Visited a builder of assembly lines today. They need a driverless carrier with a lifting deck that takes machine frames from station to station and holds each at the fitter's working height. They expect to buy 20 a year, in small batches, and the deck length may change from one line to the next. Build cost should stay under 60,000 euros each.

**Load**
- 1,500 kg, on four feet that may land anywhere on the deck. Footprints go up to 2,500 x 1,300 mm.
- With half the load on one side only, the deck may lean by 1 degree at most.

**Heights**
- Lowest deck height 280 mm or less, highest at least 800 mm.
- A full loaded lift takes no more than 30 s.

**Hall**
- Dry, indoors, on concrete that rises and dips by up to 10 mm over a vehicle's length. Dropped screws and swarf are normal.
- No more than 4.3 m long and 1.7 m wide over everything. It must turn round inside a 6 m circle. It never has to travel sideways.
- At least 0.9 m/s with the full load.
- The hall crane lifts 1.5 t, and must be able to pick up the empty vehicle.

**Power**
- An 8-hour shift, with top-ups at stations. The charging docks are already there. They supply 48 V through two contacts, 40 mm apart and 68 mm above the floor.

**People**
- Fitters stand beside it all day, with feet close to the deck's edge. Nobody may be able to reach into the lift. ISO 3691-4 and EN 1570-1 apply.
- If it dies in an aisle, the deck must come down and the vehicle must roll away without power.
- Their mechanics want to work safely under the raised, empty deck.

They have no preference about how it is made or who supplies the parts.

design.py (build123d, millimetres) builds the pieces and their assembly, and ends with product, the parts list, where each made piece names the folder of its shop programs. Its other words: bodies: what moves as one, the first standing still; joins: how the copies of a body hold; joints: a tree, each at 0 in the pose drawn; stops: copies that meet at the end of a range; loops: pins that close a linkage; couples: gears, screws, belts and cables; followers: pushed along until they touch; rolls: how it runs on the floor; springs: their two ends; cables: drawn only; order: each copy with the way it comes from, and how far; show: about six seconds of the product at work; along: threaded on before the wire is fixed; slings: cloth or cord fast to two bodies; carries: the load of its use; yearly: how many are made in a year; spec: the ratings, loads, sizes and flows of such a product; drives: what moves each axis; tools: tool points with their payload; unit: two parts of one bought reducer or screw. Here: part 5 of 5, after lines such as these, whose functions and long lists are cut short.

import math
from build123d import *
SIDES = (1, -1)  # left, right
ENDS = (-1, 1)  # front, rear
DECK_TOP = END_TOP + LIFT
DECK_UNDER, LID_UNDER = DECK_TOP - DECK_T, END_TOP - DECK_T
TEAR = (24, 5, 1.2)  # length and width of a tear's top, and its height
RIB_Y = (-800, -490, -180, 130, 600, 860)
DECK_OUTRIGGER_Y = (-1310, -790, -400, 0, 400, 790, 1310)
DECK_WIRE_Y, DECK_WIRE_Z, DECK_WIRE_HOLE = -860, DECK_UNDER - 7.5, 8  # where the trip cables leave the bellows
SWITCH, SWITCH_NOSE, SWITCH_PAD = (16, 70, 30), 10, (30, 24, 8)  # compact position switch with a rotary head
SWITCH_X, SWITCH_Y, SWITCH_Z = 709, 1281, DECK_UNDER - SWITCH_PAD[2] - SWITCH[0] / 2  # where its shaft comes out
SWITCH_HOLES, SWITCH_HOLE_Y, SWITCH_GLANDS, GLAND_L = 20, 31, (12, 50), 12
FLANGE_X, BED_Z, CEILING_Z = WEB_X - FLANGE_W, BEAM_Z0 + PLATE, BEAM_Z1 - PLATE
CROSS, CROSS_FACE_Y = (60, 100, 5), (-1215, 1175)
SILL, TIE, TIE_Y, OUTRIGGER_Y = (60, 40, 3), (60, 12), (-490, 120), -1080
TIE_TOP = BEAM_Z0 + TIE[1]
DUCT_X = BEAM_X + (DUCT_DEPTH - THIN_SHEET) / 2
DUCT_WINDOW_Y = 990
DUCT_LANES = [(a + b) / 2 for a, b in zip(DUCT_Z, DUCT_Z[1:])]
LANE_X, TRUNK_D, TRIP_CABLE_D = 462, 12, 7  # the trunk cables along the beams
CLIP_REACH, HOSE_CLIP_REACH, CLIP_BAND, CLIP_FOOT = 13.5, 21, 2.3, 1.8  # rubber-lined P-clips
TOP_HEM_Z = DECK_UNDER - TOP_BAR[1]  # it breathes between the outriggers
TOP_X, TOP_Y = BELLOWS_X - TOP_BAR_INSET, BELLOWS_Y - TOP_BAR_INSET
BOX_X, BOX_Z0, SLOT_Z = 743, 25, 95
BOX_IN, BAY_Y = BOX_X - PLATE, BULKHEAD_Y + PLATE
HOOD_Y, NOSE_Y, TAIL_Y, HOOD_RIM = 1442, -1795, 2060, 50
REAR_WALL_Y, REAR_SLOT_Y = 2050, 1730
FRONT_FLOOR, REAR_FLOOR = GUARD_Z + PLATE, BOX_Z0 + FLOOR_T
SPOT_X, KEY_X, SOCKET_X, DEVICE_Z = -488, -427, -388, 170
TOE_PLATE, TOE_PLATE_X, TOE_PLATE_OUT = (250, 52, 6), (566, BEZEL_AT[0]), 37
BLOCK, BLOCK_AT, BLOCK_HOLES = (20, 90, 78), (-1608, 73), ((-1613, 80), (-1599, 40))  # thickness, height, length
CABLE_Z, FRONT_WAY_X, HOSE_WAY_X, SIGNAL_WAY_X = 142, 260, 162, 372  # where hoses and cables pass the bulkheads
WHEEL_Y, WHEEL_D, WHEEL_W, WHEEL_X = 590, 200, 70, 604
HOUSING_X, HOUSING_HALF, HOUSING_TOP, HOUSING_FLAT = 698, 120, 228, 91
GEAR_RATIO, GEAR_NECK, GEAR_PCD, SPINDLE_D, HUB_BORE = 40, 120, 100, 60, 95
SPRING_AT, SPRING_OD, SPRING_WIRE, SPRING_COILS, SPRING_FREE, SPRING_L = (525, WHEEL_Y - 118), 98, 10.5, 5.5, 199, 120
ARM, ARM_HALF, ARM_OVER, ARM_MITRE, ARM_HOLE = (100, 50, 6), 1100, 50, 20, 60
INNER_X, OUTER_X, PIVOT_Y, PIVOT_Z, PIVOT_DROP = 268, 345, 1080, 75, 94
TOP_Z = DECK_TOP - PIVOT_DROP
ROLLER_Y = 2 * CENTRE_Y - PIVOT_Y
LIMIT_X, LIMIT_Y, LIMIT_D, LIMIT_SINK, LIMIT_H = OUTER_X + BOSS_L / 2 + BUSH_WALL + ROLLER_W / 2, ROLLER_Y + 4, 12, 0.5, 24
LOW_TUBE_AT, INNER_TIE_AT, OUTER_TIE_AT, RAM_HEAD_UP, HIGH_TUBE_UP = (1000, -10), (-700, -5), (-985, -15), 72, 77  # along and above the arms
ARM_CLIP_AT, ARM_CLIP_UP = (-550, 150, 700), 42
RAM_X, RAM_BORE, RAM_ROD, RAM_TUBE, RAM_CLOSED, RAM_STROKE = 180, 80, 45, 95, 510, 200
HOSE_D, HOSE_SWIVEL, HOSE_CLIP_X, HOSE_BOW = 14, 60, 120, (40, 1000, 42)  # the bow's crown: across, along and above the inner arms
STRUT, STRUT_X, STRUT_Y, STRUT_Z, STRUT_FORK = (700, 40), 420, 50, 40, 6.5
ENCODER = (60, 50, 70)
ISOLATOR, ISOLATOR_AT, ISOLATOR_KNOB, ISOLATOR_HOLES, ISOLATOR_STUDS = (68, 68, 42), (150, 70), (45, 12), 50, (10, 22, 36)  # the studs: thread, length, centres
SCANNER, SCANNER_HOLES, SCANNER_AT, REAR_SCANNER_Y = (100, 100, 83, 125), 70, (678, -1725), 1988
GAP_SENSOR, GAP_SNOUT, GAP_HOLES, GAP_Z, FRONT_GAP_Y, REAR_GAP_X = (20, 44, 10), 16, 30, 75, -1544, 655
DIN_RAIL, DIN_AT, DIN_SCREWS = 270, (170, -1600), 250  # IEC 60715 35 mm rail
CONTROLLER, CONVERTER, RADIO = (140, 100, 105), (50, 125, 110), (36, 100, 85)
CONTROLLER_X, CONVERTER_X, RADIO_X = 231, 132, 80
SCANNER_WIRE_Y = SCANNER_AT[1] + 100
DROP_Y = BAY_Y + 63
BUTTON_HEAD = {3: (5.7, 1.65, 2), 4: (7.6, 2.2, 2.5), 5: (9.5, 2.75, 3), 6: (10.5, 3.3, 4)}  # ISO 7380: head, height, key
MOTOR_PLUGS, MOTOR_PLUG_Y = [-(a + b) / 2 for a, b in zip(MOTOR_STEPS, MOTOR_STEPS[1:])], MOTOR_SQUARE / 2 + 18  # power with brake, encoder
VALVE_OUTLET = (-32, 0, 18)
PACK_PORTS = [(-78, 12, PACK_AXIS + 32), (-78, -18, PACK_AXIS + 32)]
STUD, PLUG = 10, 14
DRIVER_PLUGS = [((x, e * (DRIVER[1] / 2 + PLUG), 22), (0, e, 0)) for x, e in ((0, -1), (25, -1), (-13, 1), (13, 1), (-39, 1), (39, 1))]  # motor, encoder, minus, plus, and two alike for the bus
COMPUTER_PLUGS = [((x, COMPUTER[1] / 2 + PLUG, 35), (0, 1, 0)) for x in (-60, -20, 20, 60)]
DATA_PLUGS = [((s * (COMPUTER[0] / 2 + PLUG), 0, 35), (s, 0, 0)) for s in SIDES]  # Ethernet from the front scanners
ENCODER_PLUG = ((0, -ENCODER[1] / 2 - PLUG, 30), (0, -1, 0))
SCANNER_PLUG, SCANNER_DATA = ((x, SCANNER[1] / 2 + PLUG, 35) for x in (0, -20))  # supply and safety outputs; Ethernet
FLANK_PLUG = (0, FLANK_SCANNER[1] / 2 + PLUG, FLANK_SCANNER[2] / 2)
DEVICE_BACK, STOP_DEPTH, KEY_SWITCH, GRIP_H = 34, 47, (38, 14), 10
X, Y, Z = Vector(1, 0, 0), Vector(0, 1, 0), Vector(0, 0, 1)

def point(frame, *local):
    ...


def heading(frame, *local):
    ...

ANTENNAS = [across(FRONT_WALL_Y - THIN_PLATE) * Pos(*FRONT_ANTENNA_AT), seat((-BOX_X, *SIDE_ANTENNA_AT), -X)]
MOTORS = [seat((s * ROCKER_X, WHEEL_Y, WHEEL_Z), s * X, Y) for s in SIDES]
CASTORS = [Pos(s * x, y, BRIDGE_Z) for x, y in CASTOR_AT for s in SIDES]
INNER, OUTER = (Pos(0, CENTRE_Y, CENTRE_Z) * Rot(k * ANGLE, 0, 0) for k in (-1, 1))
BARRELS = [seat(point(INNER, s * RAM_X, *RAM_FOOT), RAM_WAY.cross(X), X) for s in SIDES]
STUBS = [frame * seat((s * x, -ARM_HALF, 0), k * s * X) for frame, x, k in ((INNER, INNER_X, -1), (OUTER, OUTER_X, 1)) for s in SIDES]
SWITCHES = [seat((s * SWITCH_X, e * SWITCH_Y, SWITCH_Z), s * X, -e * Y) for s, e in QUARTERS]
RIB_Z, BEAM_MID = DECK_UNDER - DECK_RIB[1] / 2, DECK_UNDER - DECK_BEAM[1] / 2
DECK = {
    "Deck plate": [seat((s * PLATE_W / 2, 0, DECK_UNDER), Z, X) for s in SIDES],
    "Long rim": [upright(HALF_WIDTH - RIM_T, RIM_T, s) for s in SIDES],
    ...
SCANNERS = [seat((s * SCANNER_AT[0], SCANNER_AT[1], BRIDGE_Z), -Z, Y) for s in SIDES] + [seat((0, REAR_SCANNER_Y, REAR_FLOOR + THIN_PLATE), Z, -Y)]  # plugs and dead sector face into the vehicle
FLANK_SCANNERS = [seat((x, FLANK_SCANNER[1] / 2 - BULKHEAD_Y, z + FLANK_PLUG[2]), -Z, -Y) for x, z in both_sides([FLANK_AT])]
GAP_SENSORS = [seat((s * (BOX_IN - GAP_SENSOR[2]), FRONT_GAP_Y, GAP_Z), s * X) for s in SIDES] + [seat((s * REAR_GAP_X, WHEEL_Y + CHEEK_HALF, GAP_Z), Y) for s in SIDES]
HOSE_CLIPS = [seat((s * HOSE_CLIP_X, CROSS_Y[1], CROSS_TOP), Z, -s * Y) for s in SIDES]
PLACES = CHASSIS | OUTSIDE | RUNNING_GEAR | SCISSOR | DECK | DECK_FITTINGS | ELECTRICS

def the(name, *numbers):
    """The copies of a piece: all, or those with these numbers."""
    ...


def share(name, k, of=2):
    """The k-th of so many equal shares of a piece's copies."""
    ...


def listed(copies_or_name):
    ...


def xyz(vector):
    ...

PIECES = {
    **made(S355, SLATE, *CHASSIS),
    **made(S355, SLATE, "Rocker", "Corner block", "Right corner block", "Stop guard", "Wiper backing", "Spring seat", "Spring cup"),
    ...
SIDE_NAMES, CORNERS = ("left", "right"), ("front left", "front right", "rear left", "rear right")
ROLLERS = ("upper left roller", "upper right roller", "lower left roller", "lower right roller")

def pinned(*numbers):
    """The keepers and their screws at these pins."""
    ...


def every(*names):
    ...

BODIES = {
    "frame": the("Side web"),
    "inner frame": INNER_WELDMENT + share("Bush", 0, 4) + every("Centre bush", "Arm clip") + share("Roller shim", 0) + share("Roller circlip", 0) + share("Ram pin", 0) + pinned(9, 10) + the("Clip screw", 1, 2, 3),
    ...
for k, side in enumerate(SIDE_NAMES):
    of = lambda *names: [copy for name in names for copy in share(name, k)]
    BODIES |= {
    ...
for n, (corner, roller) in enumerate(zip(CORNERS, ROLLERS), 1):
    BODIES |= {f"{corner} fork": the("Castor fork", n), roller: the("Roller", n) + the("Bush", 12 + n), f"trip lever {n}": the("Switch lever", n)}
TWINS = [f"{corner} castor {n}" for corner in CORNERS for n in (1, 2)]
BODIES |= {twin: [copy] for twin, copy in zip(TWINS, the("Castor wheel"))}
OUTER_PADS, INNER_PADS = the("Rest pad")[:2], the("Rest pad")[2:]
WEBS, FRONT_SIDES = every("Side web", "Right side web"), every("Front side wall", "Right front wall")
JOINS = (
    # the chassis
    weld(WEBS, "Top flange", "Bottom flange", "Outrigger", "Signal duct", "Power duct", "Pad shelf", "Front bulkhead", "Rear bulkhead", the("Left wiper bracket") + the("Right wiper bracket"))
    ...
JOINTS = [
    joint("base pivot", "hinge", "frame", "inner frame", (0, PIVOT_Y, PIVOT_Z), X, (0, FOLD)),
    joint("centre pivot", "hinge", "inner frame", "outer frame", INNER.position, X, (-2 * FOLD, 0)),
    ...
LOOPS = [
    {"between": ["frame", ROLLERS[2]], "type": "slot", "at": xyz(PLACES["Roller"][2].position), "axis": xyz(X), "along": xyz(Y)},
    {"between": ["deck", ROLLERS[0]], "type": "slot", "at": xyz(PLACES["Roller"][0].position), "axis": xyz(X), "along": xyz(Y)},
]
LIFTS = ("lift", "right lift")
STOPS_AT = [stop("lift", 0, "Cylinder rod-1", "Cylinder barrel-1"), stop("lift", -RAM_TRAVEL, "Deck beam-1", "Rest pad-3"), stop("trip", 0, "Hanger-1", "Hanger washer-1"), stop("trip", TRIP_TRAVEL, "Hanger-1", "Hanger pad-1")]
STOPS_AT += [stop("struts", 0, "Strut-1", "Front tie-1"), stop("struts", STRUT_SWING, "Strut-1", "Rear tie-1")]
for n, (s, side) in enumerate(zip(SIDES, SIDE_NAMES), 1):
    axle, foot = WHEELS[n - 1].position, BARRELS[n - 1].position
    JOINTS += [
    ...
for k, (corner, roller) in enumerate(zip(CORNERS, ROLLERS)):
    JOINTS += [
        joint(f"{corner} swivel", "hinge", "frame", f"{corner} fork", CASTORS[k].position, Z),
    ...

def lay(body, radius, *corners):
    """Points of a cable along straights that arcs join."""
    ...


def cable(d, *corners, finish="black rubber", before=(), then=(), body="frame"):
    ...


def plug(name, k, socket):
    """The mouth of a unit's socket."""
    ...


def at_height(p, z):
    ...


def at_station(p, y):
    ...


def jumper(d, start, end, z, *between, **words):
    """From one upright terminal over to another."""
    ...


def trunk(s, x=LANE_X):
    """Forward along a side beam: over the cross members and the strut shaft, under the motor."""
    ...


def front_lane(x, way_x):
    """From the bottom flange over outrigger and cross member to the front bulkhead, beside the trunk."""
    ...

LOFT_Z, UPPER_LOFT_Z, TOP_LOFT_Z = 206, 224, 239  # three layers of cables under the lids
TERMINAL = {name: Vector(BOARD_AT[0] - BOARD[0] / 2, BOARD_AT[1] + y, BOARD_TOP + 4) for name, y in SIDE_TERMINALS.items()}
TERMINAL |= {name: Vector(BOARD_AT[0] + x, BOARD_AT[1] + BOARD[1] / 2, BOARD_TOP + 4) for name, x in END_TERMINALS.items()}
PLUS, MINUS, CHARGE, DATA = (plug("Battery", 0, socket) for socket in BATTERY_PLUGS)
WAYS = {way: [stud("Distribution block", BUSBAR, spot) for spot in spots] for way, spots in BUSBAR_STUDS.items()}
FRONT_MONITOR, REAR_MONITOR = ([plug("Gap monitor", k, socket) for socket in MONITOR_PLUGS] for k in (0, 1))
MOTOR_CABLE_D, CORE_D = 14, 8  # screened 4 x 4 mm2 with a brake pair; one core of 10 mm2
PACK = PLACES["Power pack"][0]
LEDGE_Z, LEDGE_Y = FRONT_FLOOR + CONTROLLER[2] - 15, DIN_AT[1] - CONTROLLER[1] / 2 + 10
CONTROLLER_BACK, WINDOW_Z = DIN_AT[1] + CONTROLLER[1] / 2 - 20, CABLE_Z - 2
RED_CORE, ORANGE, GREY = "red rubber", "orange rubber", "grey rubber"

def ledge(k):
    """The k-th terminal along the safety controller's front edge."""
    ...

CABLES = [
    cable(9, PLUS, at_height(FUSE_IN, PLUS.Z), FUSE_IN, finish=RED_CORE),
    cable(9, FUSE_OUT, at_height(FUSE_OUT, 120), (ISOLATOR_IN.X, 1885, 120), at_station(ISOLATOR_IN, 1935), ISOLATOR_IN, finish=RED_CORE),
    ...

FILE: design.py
for k, (s, side) in enumerate(zip(SIDES, SIDE_NAMES)):
    motor, encoder, *supply = (plug("Servo driver", k, socket) for socket in DRIVER_PLUGS[:4])
    bus_in, bus_out = (plug("Servo driver", k, socket) for socket in DRIVER_PLUGS[4:][::s])
    duct_x, (low_lane, high_lane) = s * DUCT_X, DUCT_LANES
    drops = ([motor, at_station(motor, DROP_Y + 12), (duct_x, DROP_Y - 14, high_lane)], [encoder, at_station(encoder, DROP_Y), (encoder.X, DROP_Y, high_lane), (duct_x, DROP_Y, low_lane)])
    for d, drop, lane, along, finish in zip((MOTOR_CABLE_D, 7), drops, (high_lane, low_lane), MOTOR_PLUGS, (ORANGE, "green rubber")):
        end = point(MOTORS[k], 0, MOTOR_PLUG_Y, along)
        CABLES.append(cable(d, *drop, (duct_x, DUCT_WINDOW_Y - d, lane), (end.X, DUCT_WINDOW_Y - d, lane), (end.X, DUCT_WINDOW_Y - 70, lane), then=lay(f"{side} rocker", 0, end + Y * 60, end), finish=finish))
    for n, (start, end) in enumerate(zip(WAYS[side], supply)):  # minus, plus
        z, y = UPPER_LOFT_Z - 5 + 5 * s * (1 - 2 * n), 1845 + 6 * s * (2 * n - 1)
        across_bay = [(s * 235, start.Y + 20 * (s > 0), z), (s * 250, y, z), (s * 520, y, z)]
        CABLES.append(cable(CORE_D, start, at_height(start, z), *across_bay, at_station(end, y), end, finish=("black rubber", RED_CORE)[n]))
    if s > 0:
        CABLES.append(cable(8, TERMINAL["bus"], at_station(TERMINAL["bus"], 1820), at_station(bus_in, 1820), bus_in, finish="violet rubber"))
        CABLES.append(cable(8, bus_out, at_station(bus_out, 1830), (bus_out.X, 1910, UPPER_LOFT_Z), (-bus_out.X, 1910, UPPER_LOFT_Z), (-bus_out.X, 1830, bus_out.Z), (-bus_out.X, bus_out.Y, bus_out.Z), finish="violet rubber"))
    else:
        CABLES.append(cable(6, bus_in, at_station(bus_in, 1815), (-450, 1815, LOFT_Z - 8), (-450, 1935, LOFT_Z - 8), at_station(DATA, 1935), DATA, finish="violet rubber"))
    # the speed cable
    start, way_x = point(MOTORS[k], 0, -MOTOR_PLUG_Y, MOTOR_PLUGS[1]), s * (FRONT_WAY_X + 26)
    tail = [(way_x, CONTROLLER_BACK, WINDOW_Z)] if s > 0 else [(way_x, -1485, WINDOW_Z), (way_x, -1525, 160), (CONTROLLER_X - 20, -1515, 160), (CONTROLLER_X - 20, -1550, WINDOW_Z), (CONTROLLER_X - 20, CONTROLLER_BACK, WINDOW_Z)]
    CABLES.append(cable(6, at_station(start, 420), at_station(start, 385), (s * 525, 330, 60), (s * 525, 0, 60), (s * 525, -80, BED_Z + 4), *front_lane(s * 525, way_x), *tail,
                        before=lay(f"{side} rocker", 0, start, start - Y * 30), finish="green rubber"))
    # the gap sensors' leads: the rear one by the signal duct, the front one up through the bridge
    start, end, lead_z, up_x = point(GAP_SENSORS[2 + k], s * GAP_SENSOR[0] / 2, 0, 3), REAR_MONITOR[1 - k], (TOP_LOFT_Z, LOFT_Z)[k], duct_x - 22
    CABLES.append(cable(4, start, (duct_x + s * 8, start.Y, GAP_Z), (duct_x + s * 8, BAY_Y + 14, GAP_Z), (up_x, DROP_Y, 110), (up_x, DROP_Y, TOP_LOFT_Z), (s * 540, 1590, lead_z), (end.X + 45, 1590, lead_z), end + X * 45, end))
    start, end, way = point(GAP_SENSORS[k], -s * GAP_SENSOR[0] / 2, 0, 3), FRONT_MONITOR[1 - k], Vector(s * SCANNER_AT[0] + 8, SCANNER_WIRE_Y + 15, GAP_Z)
    lead_z, drop = (TOP_LOFT_Z, LOFT_Z - 10)[k], end + Y * (27 - 9 * k)
    CABLES.append(cable(4, start, start - Y * 20, way, at_height(way, lead_z), (s * 560, drop.Y, lead_z), at_height(drop, lead_z), drop, end))
    start = point(SCANNERS[k], *SCANNER_PLUG)
    CABLES.append(cable(6, start, at_station(start, SCANNER_WIRE_Y), (start.X, SCANNER_WIRE_Y, LOFT_Z), at_height(ledge(6 * k), LOFT_Z), ledge(6 * k)))
    start, end = point(SCANNERS[k], *SCANNER_DATA), plug("Computer", 0, DATA_PLUGS[k])
    drop = end + s * X * 25
    CABLES.append(cable(5, start, at_station(start, SCANNER_WIRE_Y), (start.X, SCANNER_WIRE_Y, LOFT_Z - 4), (start.X, end.Y + 20, LOFT_Z - 4), (drop.X + s * 90, end.Y, LOFT_Z + 9), at_height(drop, LOFT_Z + 9), drop, end, finish="green rubber"))
    start, way = point(FLANK_SCANNERS[k], *FLANK_PLUG), Vector(s * SCANNER_AT[0] - 20, SCANNER_WIRE_Y + 10, CABLE_Z)
    CABLES.append(cable(6, start, start - Y * 30, way + Y * 50, way, at_height(way, UPPER_LOFT_Z - 8), (ledge(2 + k).X + s * 60, way.Y, UPPER_LOFT_Z - 8), at_height(ledge(2 + k), UPPER_LOFT_Z - 8), ledge(2 + k)))
    valve, clip, port = PLACES["Burst valve"][k], point(HOSE_CLIPS[k], 0, 0, CLIP_BAND + HOSE_D / 2), point(PACK, *PACK_PORTS[1 - k])
    bow = [[f"{side} barrel", xyz(point(valve, *VALVE_OUTLET)), xyz(heading(valve, -1, 0, 0))], ["inner frame", xyz(point(INNER, s * HOSE_BOW[0], *HOSE_BOW[1:])), xyz(heading(INNER, 0, 1, 0))]]
    lane = HOSE_WAY_X + 12 * s
    CABLES.append(cable(HOSE_D, clip - Y * 6, clip + Y * 45, (lane, 1345, CABLE_Z), (lane, port.Y, port.Z), port, before=bow))
for k, x in enumerate((SOCKET_X, KEY_X, SPOT_X)):
    start, turn, end = Vector(x, NOSE_Y + DEVICE_BACK, DEVICE_Z), -1672 + 8 * k, ledge(3 + k)
    tail = [at_height(end, UPPER_LOFT_Z + 12 * (k == 1)), end] if k else [(-210, turn, UPPER_LOFT_Z), (-210, -1480, 100), at_station(plug("Computer", 0, COMPUTER_PLUGS[0]), -1480), plug("Computer", 0, COMPUTER_PLUGS[0])]
    CABLES.append(cable(5, start, start + Y * 24, (x, -1715, UPPER_LOFT_Z), (x, turn, UPPER_LOFT_Z), *tail))
CONVERTER_OUT = [Vector(CONVERTER_X + k * 16, DIN_AT[1] + e * (CONVERTER[1] / 2 - 10), FRONT_FLOOR + CONVERTER[2] - 15) for k, e in ((1, -1), (-1, -1), (-1, 1), (1, 1))]
RADIO_PORTS = [Vector(RADIO_X, DIN_AT[1] + e * (RADIO[1] / 2 - 10), FRONT_FLOOR + RADIO[2] - 15) for e in ENDS]
CABLES += [jumper(5, CONVERTER_OUT[0], ledge(1), 180, (ledge(1).X, LEDGE_Y - 38), finish=RED_CORE), jumper(4, CONVERTER_OUT[1], RADIO_PORTS[0], 175, finish=RED_CORE)]
AERIALS, COAX = [Vector(RADIO_X, DIN_AT[1] - 12 * k, FRONT_FLOOR + RADIO[2]) for k in (1, 0)], [point(antenna, 0, 0, -DEVICE_BACK) for antenna in ANTENNAS]
COAX_WAY = Vector(-SCANNER_AT[0] - 25, SCANNER_WIRE_Y - 3, UPPER_LOFT_Z + 4)
CABLES += [
    cable(3, COAX[0], COAX[0] + Y * 14, at_height(COAX[0] + Y * 14, 155), at_height(AERIALS[0], 155), AERIALS[0]),
    cable(3, COAX[1], COAX[1] + X * 31, at_height(COAX_WAY, COAX[1].Z - 20), COAX_WAY, at_height(AERIALS[1], UPPER_LOFT_Z + 4), AERIALS[1]),
]
for k, start in enumerate((CONVERTER_OUT[2], Vector(CONTROLLER_X - 40, 2 * DIN_AT[1] - LEDGE_Y, LEDGE_Z), RADIO_PORTS[1]), 1):
    end = plug("Computer", 0, COMPUTER_PLUGS[k])
    CABLES.append(cable(5, start, at_height(start, 200 - 10 * k), (end.X, -1478, 200 - 10 * k), at_station(end, -1478), end))
LIMIT, HEIGHT = point(PLACES["Limit switch"][0], LIMIT_D / 2, 0, LIMIT_H - 5), plug("Height encoder", 0, ENCODER_PLUG)
CABLES += [
    cable(6, TERMINAL["supply"], TERMINAL["supply"] - X * 32, (408, 1560, 160), (383, 1510, CABLE_Z - 11), (383, 1395, CABLE_Z - 11), (LANE_X + 12, 1345, CABLE_Z - 11), *trunk(1, LANE_X + 12), (251, -1402, WINDOW_Z), (251, -1480, WINDOW_Z),
          (251, -1530, 178), at_height(CONVERTER_OUT[3], 178), CONVERTER_OUT[3], finish=RED_CORE),
    cable(5, FRONT_MONITOR[2], FRONT_MONITOR[2] + Y * 20, at_height(FRONT_MONITOR[2] + Y * 20, 120), at_height(at_station(FRONT_MONITOR[2], LEDGE_Y), 195), at_height(ledge(7), 195), ledge(7)),
    cable(5, LIMIT, (495, LIMIT.Y, LIMIT.Z), *front_lane(495, 262)[1:], (262, CONTROLLER_BACK, WINDOW_Z)),
    cable(5, HEIGHT, HEIGHT - Y * 22, (40, -575, BED_Z), (STRUT_X + 15, -575, BED_Z), (LANE_X, -575, BED_Z + 3), (510, -575, BED_Z + 4), *front_lane(510, 274), (274, CONTROLLER_BACK, WINDOW_Z)),
    {"d": 1, "finish": "steel", "through": [["frame", [0, TIE_Y[0], TIE_TOP + ENCODER[2] + STUD], xyz(Z)], ["deck", xyz(point(PLACES["Wire eye"][0], 0, 0, 16)), xyz(Z)]]},  # the draw wire
]
END_GLAND, MIDDLE_GLAND = ([point(switch, 0, y, -SWITCH[2] - GLAND_L) for switch in SWITCHES] for y in SWITCH_GLANDS)
ARM_LANE_X, DECK_LANE_X, UNDER_RIBS, UNDER_PLATE = INNER_X - ARM[1] / 2 - CLIP_BAND - TRIP_CABLE_D / 2, 640, TOP_HEM_Z - 3, DECK_UNDER - 3
CABLES.append(cable(TRIP_CABLE_D, TERMINAL["trip"], TERMINAL["trip"] - X * 68, (SIGNAL_WAY_X, 1490, CABLE_Z), (SIGNAL_WAY_X, 1380, CABLE_Z), (ARM_LANE_X, 1290, CABLE_Z), (ARM_LANE_X, CROSS_FACE_Y[1], CABLE_Z), finish=GREY, then=(
    lay("inner frame", 0, *[point(INNER, ARM_LANE_X, y, ARM_CLIP_UP) for y in (LOW_TUBE_AT[0] - 60, ARM_CLIP_AT[0] - 10)])
    + lay("deck", 24, (140, RIB_Y[0] + 20, RIB_Z - 28), (140, DECK_WIRE_Y, RIB_Z - 28), (180, DECK_WIRE_Y, RIB_Z), (482, DECK_WIRE_Y, RIB_Z), (505, DECK_WIRE_Y, DECK_WIRE_Z), (DECK_LANE_X - 25, DECK_WIRE_Y, DECK_WIRE_Z),
          (DECK_LANE_X - 25, END_GLAND[0].Y, SWITCH_Z), END_GLAND[0]))))
for s, (start, end) in zip(SIDES, (MIDDLE_GLAND[:2], MIDDLE_GLAND[2:])):  # both channels run through the four switches, and the last one turns them back
    over_hood = [(DECK_OUTRIGGER_Y[4] + 25, UNDER_RIBS), (WHEEL_Y - HOUSING_HALF, UNDER_PLATE), (WHEEL_Y + HOUSING_HALF, UNDER_PLATE), (DECK_OUTRIGGER_Y[5] - 25, UNDER_RIBS)]
    lane = [(start.Y, SWITCH_Z), (start.Y + 100, UNDER_RIBS), *over_hood, (end.Y - 100, UNDER_RIBS), (end.Y, SWITCH_Z)]
    CABLES.append(cable(6, start, *[(s * DECK_LANE_X, y, z) for y, z in lane], end, body="deck", finish=GREY))
TAIL_LANE = [(END_GLAND[1].Y, SWITCH_Z), (DECK_OUTRIGGER_Y[-1], UNDER_RIBS - 1), (TOP_Y - 10, UNDER_RIBS - 1), (TOP_Y + 40, UNDER_PLATE)]
CABLES.append(cable(6, END_GLAND[1], *[(s * DECK_LANE_X, y, z) for s in SIDES for y, z in TAIL_LANE[::s]], END_GLAND[3], body="deck", finish=GREY))


def put(what, way, travel=300):
    """Steps that bring copies from one way, given for the left side and mirrored for the right; a name brings them all."""
    return steps(what, lambda place: (way.X * math.copysign(1, place.position.X), way.Y, way.Z), travel)


def push(what, travel=100, way=1):
    """Steps that bring copies along their own z."""
    return steps(what, lambda place: heading(place, 0, 0, way), travel)


def steps(what, way_of, travel):
    by_way = {}
    for copy in listed(what):
        by_way.setdefault(tuple(xyz(way_of(place_of(copy)))), []).append(copy)
    return [{"put": names, "from": list(way), "travel": travel} for way, names in by_way.items()]


def together(names, way, travel):
    return [{"put": list(names), "from": xyz(way), "travel": travel}]


def group(name, first, *rest):
    return [{"group": name, "steps": [{"put": listed(first)[:1]}, *[step for more in rest for step in more]]}]


def moved(what, *path, **words):
    return [{"put": [what], "path": [xyz(move) for move in path], **words}]


def place_of(copy):
    name, n = copy.rsplit("-", 1)
    return PLACES[name][int(n) - 1]


def thread_in(what, travel, then):
    """Copies that go home along their own z, after a move that brings them before their place."""
    return [step for copy in listed(what) for step in moved(copy, heading(place_of(copy), 0, 0, travel), then)]


def keep(*numbers, back=60, then=Z * 200):
    """Each keeper slides into its pin's slot and gets its screws."""
    keepers = [step for copy in the("Keeper", *numbers) for step in moved(copy, heading(place_of(copy), 0, 7, 0), heading(place_of(copy), 0, 0, back), then)]
    return keepers + thread_in(pinned(*numbers)[len(numbers):], back, then)


def arm(n, doublers, centre, up, *more):
    """An arm gets its doublers, stub axle and rough bosses, an outer one its thrust cheek too, and is bored in its fixture. The cross tubes, whose seams keep 28 from any seat, are then welded in
    with a ground mandrel through each pair of seats, and the frame is pressed straight until every mandrel turns by hand."""
    plates = [step for copy, e in zip(share(doublers, (n - 1) % 2), ENDS) for step in together([copy], up * e, 60)]
    return group(f"arm {n}", the("Scissor arm", n), plates, put(the("Bush boss", n) + the("Stub axle", n) + share(centre, (n - 1) % 2), X, 150), *more)


def guides(k):
    """The strips of the lower tracks (0) or the upper ones (1)."""
    return [step for name in ("Guide shim", "Guide strip", "Guide screw") for step in push(share(name, k), 70)]


def arms(*numbers):
    return [step for n, s in zip(numbers, SIDES) for step in together([f"@arm {n}"], s * X, 300)]


UP_INNER, UP_OUTER = heading(INNER, 0, 0, 1), heading(OUTER, 0, 0, 1)
BACK_INNER, BACK_OUTER = heading(INNER, 0, 1, 0), heading(OUTER, 0, 1, 0)
TIP = 5  # degrees by which the scissor and the deck are tipped while their rollers run into the tracks
ORDER = (
    # the chassis is welded in its jig
    [{"put": ["Bottom flange-1"]}] + together(the("Front tie") + the("Rear tie") + share("Sill", 1), Z, 300) + together(["Bottom flange-2"], -X, 200)
    + put("Cross member", Z) + put(WEBS, X) + put("Outrigger", Z) + put("Lower track", Z) + put("Base lug", Z) + put("Rocker lug", Z) + put("Strut lug", Z) + put(INNER_PADS, Z)
    + put("Top flange", Z) + put(share("Sill", 0), Z) + put("Pad shelf", Z) + put(OUTER_PADS, Z)
    + put("Signal duct", X) + put("Power duct", X) + put("Wheel cheek", Z) + put("Rear wheel cheek", Z) + put("Left wiper bracket", X) + put("Right wiper bracket", X)
    + put("Front bulkhead", -Y) + put("Guard plate", -Y, 400) + put("Front inner wall", Z) + put("Front wall", Z) + put(FRONT_SIDES, X) + put("Front bridge", Z)
    + put("Rear bulkhead", Y) + put("Rear floor", Z) + put("Rear inner wall", Z) + put("Box floor", Z) + put("Rear side wall", X) + put("Rear wall", Y) + put("Rear bridge", Z)
    + put("Front skid", -Z) + put("Rear skid", -Z) + put("Stop bracket", Z) + put("Lifting boss", Z) + put("Lid rail", Z)
    # it is painted, and fitted out on stands
    + push(share("Oval grommet", 0), 150) + thread_in(share("Oval grommet", 1), 60, Z * 300) + thread_in(the("Round grommet")[:4], 260, -Z * 200) + thread_in(the("Round grommet", 5), 60, Z * 300) + push("Bridge grommet", 40)
    + put("Trunk clip", Z) + put("Hose clip", Z) + push(the("Clip screw")[3:], 20) + push("Buffer", 30) + guides(0)
    + group("strut shaft", "Strut shaft", push("Strut hexagon", 40)) + put("Strut", Z) + together(["@strut shaft"], -X, 1300) + push("Strut pin", 60)
    + [step for sensor, s in zip(the("Gap sensor", 1, 2), SIDES) for step in moved(sensor, -s * X * 20, -Z * 200)] + push(the("Gap sensor", 3, 4), 40) + push("Sensor screw", 30)
    + put("Flank scanner", Y, 100) + push("Flank screw", 30) + push("Antenna", 50) + thread_in(the("Socket nut", 2), 35, Z * 300) + thread_in(the("Socket nut", 3), 35, -Z * 200)
    + put("Housing plate", X) + push("Housing screw") + [step for flange, s in zip(the("Duct flange"), SIDES) for step in moved(flange, -Y * 20, s * X * 300)] + push("Duct screw", 30)
)
for n in range(1, 5):
    ORDER += together(the("Castor plate", n) + the("Castor fork", n) + share("Castor wheel", n - 1, 4), -Z, 200)
ORDER += push("Castor screw")
for k, nut in enumerate(the("Castor nut")):  # each comes up beside the wheels
    ORDER += moved(nut, -Z * 16, X * (place_of(nut).position - CASTORS[k // 4].position).X, -Z * 200)
ORDER += put(the("Scanner", 1, 2), -Y, 150) + push("Scanner screw")
ORDER += group("rear scanner", "Scanner foot", put(the("Scanner", 3), Z, 50), push("Rear scanner screw", 20)) + moved("@rear scanner", Z * 20, -Y * 100, Z * 250)
for k, (s, side) in enumerate(zip(SIDES, SIDE_NAMES)):
    n, of = k + 1, lambda *names: [copy for name in names for copy in share(name, k)]
    ORDER += (
        group(f"{side} rocker", of("Rocker"), put(the("Bush boss", 5 + k), X, 80), put(the("Spring seat", n), Z, 60), push(share("Bush", 4 + k, 8), 40),
              *[put(of(name), Z, 160) for name in ("Draw rod", "Rocker spring", "Spring cup", "Draw nut")])  # the nut is run down until the spring is 118 long
        + moved(f"@{side} rocker", -Z * 4, -Y * 95, -s * X * 200, Z * 300) + [step for shim in share("Fork shim", 4 + k, 6) for step in moved(shim, Y * 95, -s * X * 200, Z * 300)]
        + push(the("Pivot pin", 5 + k), 110) + keep(5 + k)
        + push(of("Seat screw"))  # and is now backed off to its place
        + together(of("Gearbox spindle", "Gearbox hub", "Gearbox sun", "Bearing cone", "Bearing cup", "Hub seal"), s * X, 200) + push(of("Gearbox screw"), 200)
        + together(of("Motor stator", "Motor brake", "Motor encoder", "Motor rotor"), -s * X, 120) + push(of("Motor screw"), 170)
        + group(f"{side} tyred wheel", of("Wheel ring"), put(of("Tyre"), X, 100)) + together([f"@{side} tyred wheel"], s * X, 150) + push(of("Wheel screw"))
        + put(of("Wiper blade"), -Z, 50) + put(of("Wiper backing"), -Z, 50) + push(of("Wiper screw"), 30)
        + group(f"{side} wheel cover", of("Wheel cover"), put(of("Wheel hood"), -X, 150), push(of("Hub ring"), 30)) + together([f"@{side} wheel cover"], s * X, 150) + push(of("Cover screw"), 30)
        + together(of("Stop body", "Stop head"), s * X, 120) + thread_in(the("Panel nut", 3 + k), 60, -Z * 200)
    )
ORDER += (
    put("Stop guard", X) + put(every("Corner block", "Right corner block"), X) + push("Block screw") + push("Charge contacts") + push("Guard screw") + moved("Isolator-1", -Y * 70, Z * 300) + push("Isolator screw")
    + push("Limit switch") + put("Height encoder", Z)
    # the scissor
    + group("inner frame", "Low thrust tube", *[arm(n, "Inner doubler", "Centre housing", UP_INNER) for n in (1, 2)], arms(1, 2), put("Inner tie", UP_INNER), put(share("Ram lug", 0), -BACK_INNER),
            push(share("Bush", 0, 4), 40), push("Centre bush", 60), push("Arm clip", 30), push(the("Clip screw", 1, 2, 3), 30))
    + group("scissor", "High thrust tube", *[arm(n, "Arm doubler", "Centre boss", UP_OUTER, put(the("Thrust cheek", n - 2), -X, 60)) for n in (3, 4)], arms(3, 4), put("Outer tie", UP_OUTER),
            put(share("Ram lug", 1), BACK_OUTER), push(share("Bush", 1, 4), 40), together(["@inner frame"], BACK_INNER, 2400), put("Centre washer", Z), put("Centre shim", Z), push("Centre pin", 220), keep(7, 8),
            *[group(roller, the("Roller", n), push(the("Bush", 12 + n), 40)) + together([f"@{roller}"], heading(STUBS[n - 1], 0, 0, 1), 60) for n, roller in enumerate(ROLLERS, 1)], push("Roller shim", 30), push("Roller circlip", 30))
    + moved("@scissor", Y * 150, Z * 1200, turn={"at": [0, round(ROLLER_Y, 3), PIVOT_Z], "axis": xyz(X), "angle": TIP})
    + put(share("Fork shim", 0, 3), Z, 150) + push(the("Pivot pin", 1, 2), 110) + keep(1, 2)
    + [{"put": [f"Cylinder barrel-{n}", f"Cylinder rod-{n}"], "from": xyz(UP_INNER), "travel": 800, "turn": {"at": xyz(barrel.position), "axis": xyz(X), "angle": -15}} for n, barrel in enumerate(BARRELS, 1)]
    + push("Ram pin", 100) + keep(9, 10, 11, 12) + push("Burst valve", 40)
    # supply and controls
    + moved("Battery-1", Y * 30, Z * 300) + put("Power pack", Z) + push("Floor screw", 250) + put("Main fuse", Z) + put("Contactor", Z) + put("Distribution block", Z) + put("Servo driver", Z) + put("Computer", Z)
    + put("Precharge unit", Z) + put("Brake chopper", Z) + put("Gap monitor", Z) + push("Unit screw", 250)
    + push("Standoff") + put("Interface board", Z) + push("Board screw") + put("DIN rail", Z) + push("Rail screw", 250) + put("Safety controller", Z) + put("Converter", Z) + put("Radio", Z)
    # the deck is built on its back
    + group("trip frame", "Long trip bar", put("Short trip bar", Z), put(the("Long trip bar", 2), X), put("Trip corner", Z), push("Hanger", 50), push("Hanger screw", 30), push("Striker", 50), push("Striker screw", 30))
    + group("deck", "Deck plate", put(the("Deck plate", 2), X), *[put(name, -Z) for name in DECK if name != "Deck plate"], guides(1), push("Hanger stud"), push("Wire eye", 30), thread_in("Grommet", 15, -Z * 200),
            *[together([f"Switch body-{n}", f"Switch lever-{n}"], -Z, 60) for n in range(1, 5)], push("Switch screw", 30),
            together(["@trip frame"], -Z, 100), push("Hanger washer", 50), push("Hanger nut", 50),
            put("Bellows", -Z, 800), put("Hem magnet", -Z, 50), put("Long clamp strip", -Z, 10), put("Short clamp strip", -Z, 10), push("Top strip screw", 20))
    + moved("@deck", Vector(0, -150, 0).rotate(Axis.X, TIP), Z * 1200, turn={"at": [0, round(ROLLER_Y, 3), TOP_Z], "axis": xyz(X), "angle": TIP})
    + [step for k, s in enumerate(SIDES, 2) for shim in share("Fork shim", k, 6) for step in moved(shim, -Z * 150, -s * X * 250, -Z * DECK_TOP)]

    + thread_in(the("Pivot pin", 3, 4), 210, -Z * DECK_TOP) + keep(3, 4, back=150, then=-Z * DECK_TOP) + push("Deck plug")
    # the hoods
    + group("front hood", "Front lid", put("Fascia", -Y, 400), put(the("Cross rim", 1), Y), put("Toe plate", -Z), push("Bezel"), push("Bezel screw"), push("Warning spot"), push("Key switch"), push("Service socket"),
            push(the("Panel nut", 1, 2)), push(the("Socket nut", 1)))
    + group("rear hood", "Rear lid", put(the("Cross rim", 2, 3), -Z), put("Side rim", X))
    + together(["@front hood", "@rear hood"], Z, 300) + push("Lid screw")
)

RAM_FORCE = math.pi / 4 * RAM_BORE ** 2 / 10  # newtons a bar
# From flat the pump must give 125 bar for the payload and 135 for the 110 % test load. The relief valve is tight to 145 and passes the full flow at 160,
# where 5.2 l/min ask 1.7 kW of the motor and the high thrust tube bears 165 MPa.
WORKING_BAR, RELIEF_BAR = 145, 160
OVERALL = (2 * (BOX_X + BLOCK[0] + BUTTON_HEAD[6][1]), REAR_WALL_Y + ISOLATOR_KNOB[1] + GRIP_H - NOSE_Y + TOE_PLATE_OUT, DECK_TOP + TEAR[2])
PAYLOAD, TRAVEL_STROKE = 1500, 175  # it travels with the deck 70 above the end decks, so that a long load clears them

product = {
    "name": "Lifting transport platform AGV",
    "yearly": 20,
    "pieces": PIECES,
    "bodies": BODIES,
    "joins": JOINS,
    "joints": JOINTS,
    "stops": STOPS_AT,
    "loops": LOOPS,
    "couples": [{"follows": f"{side} rotor", "drive": f"{side} wheel", "ratio": -GEAR_RATIO, "between": [f"Gearbox sun-{n}", f"Gearbox hub-{n}"], "unit": True} for n, side in enumerate(SIDE_NAMES, 1)],
    "followers": [{"joint": f"trip lever {n}", "between": [f"Switch lever-{n}", f"Striker-{n}"], "toward": -1} for n in range(1, 5)],
    "springs": [{"copy": f"Rocker spring-{n}", "from": ["frame", xyz(point(spring, 0, 0, SPRING_L))], "to": [f"{side} rocker", xyz(spring.position)]} for n, (side, spring) in enumerate(zip(SIDE_NAMES, PLACES["Rocker spring"]), 1)],
    "slings": [["Bellows-1", "frame", "deck"]],
    "rolls": {"along": [0, -1, 0], "wheels": [[f"{side} wheel", f"Tyre-{n}"] for n, side in enumerate(SIDE_NAMES, 1)] + [[twin, copy] for twin, copy in zip(TWINS, the("Castor wheel"))]},
    "drives": [{"joint": f"{side} wheel", "by": [f"Motor stator-{n}", f"Motor rotor-{n}"], "rated": 115, "peak": 345, "speed": 600, "brake": True} for n, side in enumerate(SIDE_NAMES, 1)]
    + [{"joint": name, "by": [f"Cylinder barrel-{n}", f"Cylinder rod-{n}"], "rated": round(WORKING_BAR * RAM_FORCE, -1), "peak": round(RELIEF_BAR * RAM_FORCE, -1), "speed": 8.6, "brake": True} for n, name in enumerate(LIFTS, 1)],
    "tools": [{"on": "Deck plate-1", "at": [0, 0, DECK_TOP], "payload_kg": PAYLOAD}],
    "carries": [{"on": the("Deck plate"), "newtons": round(PAYLOAD * 9.81)}],
    "cables": CABLES,
    "order": ORDER,
    "show": [{"move": {"lift": -TRAVEL_STROKE}, "seconds": 2}, {"move": {"roll": 1200}, "seconds": 2}, {"move": {"lift": 0}, "seconds": 2}],
    "spec": {"grams": 1100000,
             "size": xyz(OVERALL), "volts": 48, "watts": 4000, "run_hours": 8},
}
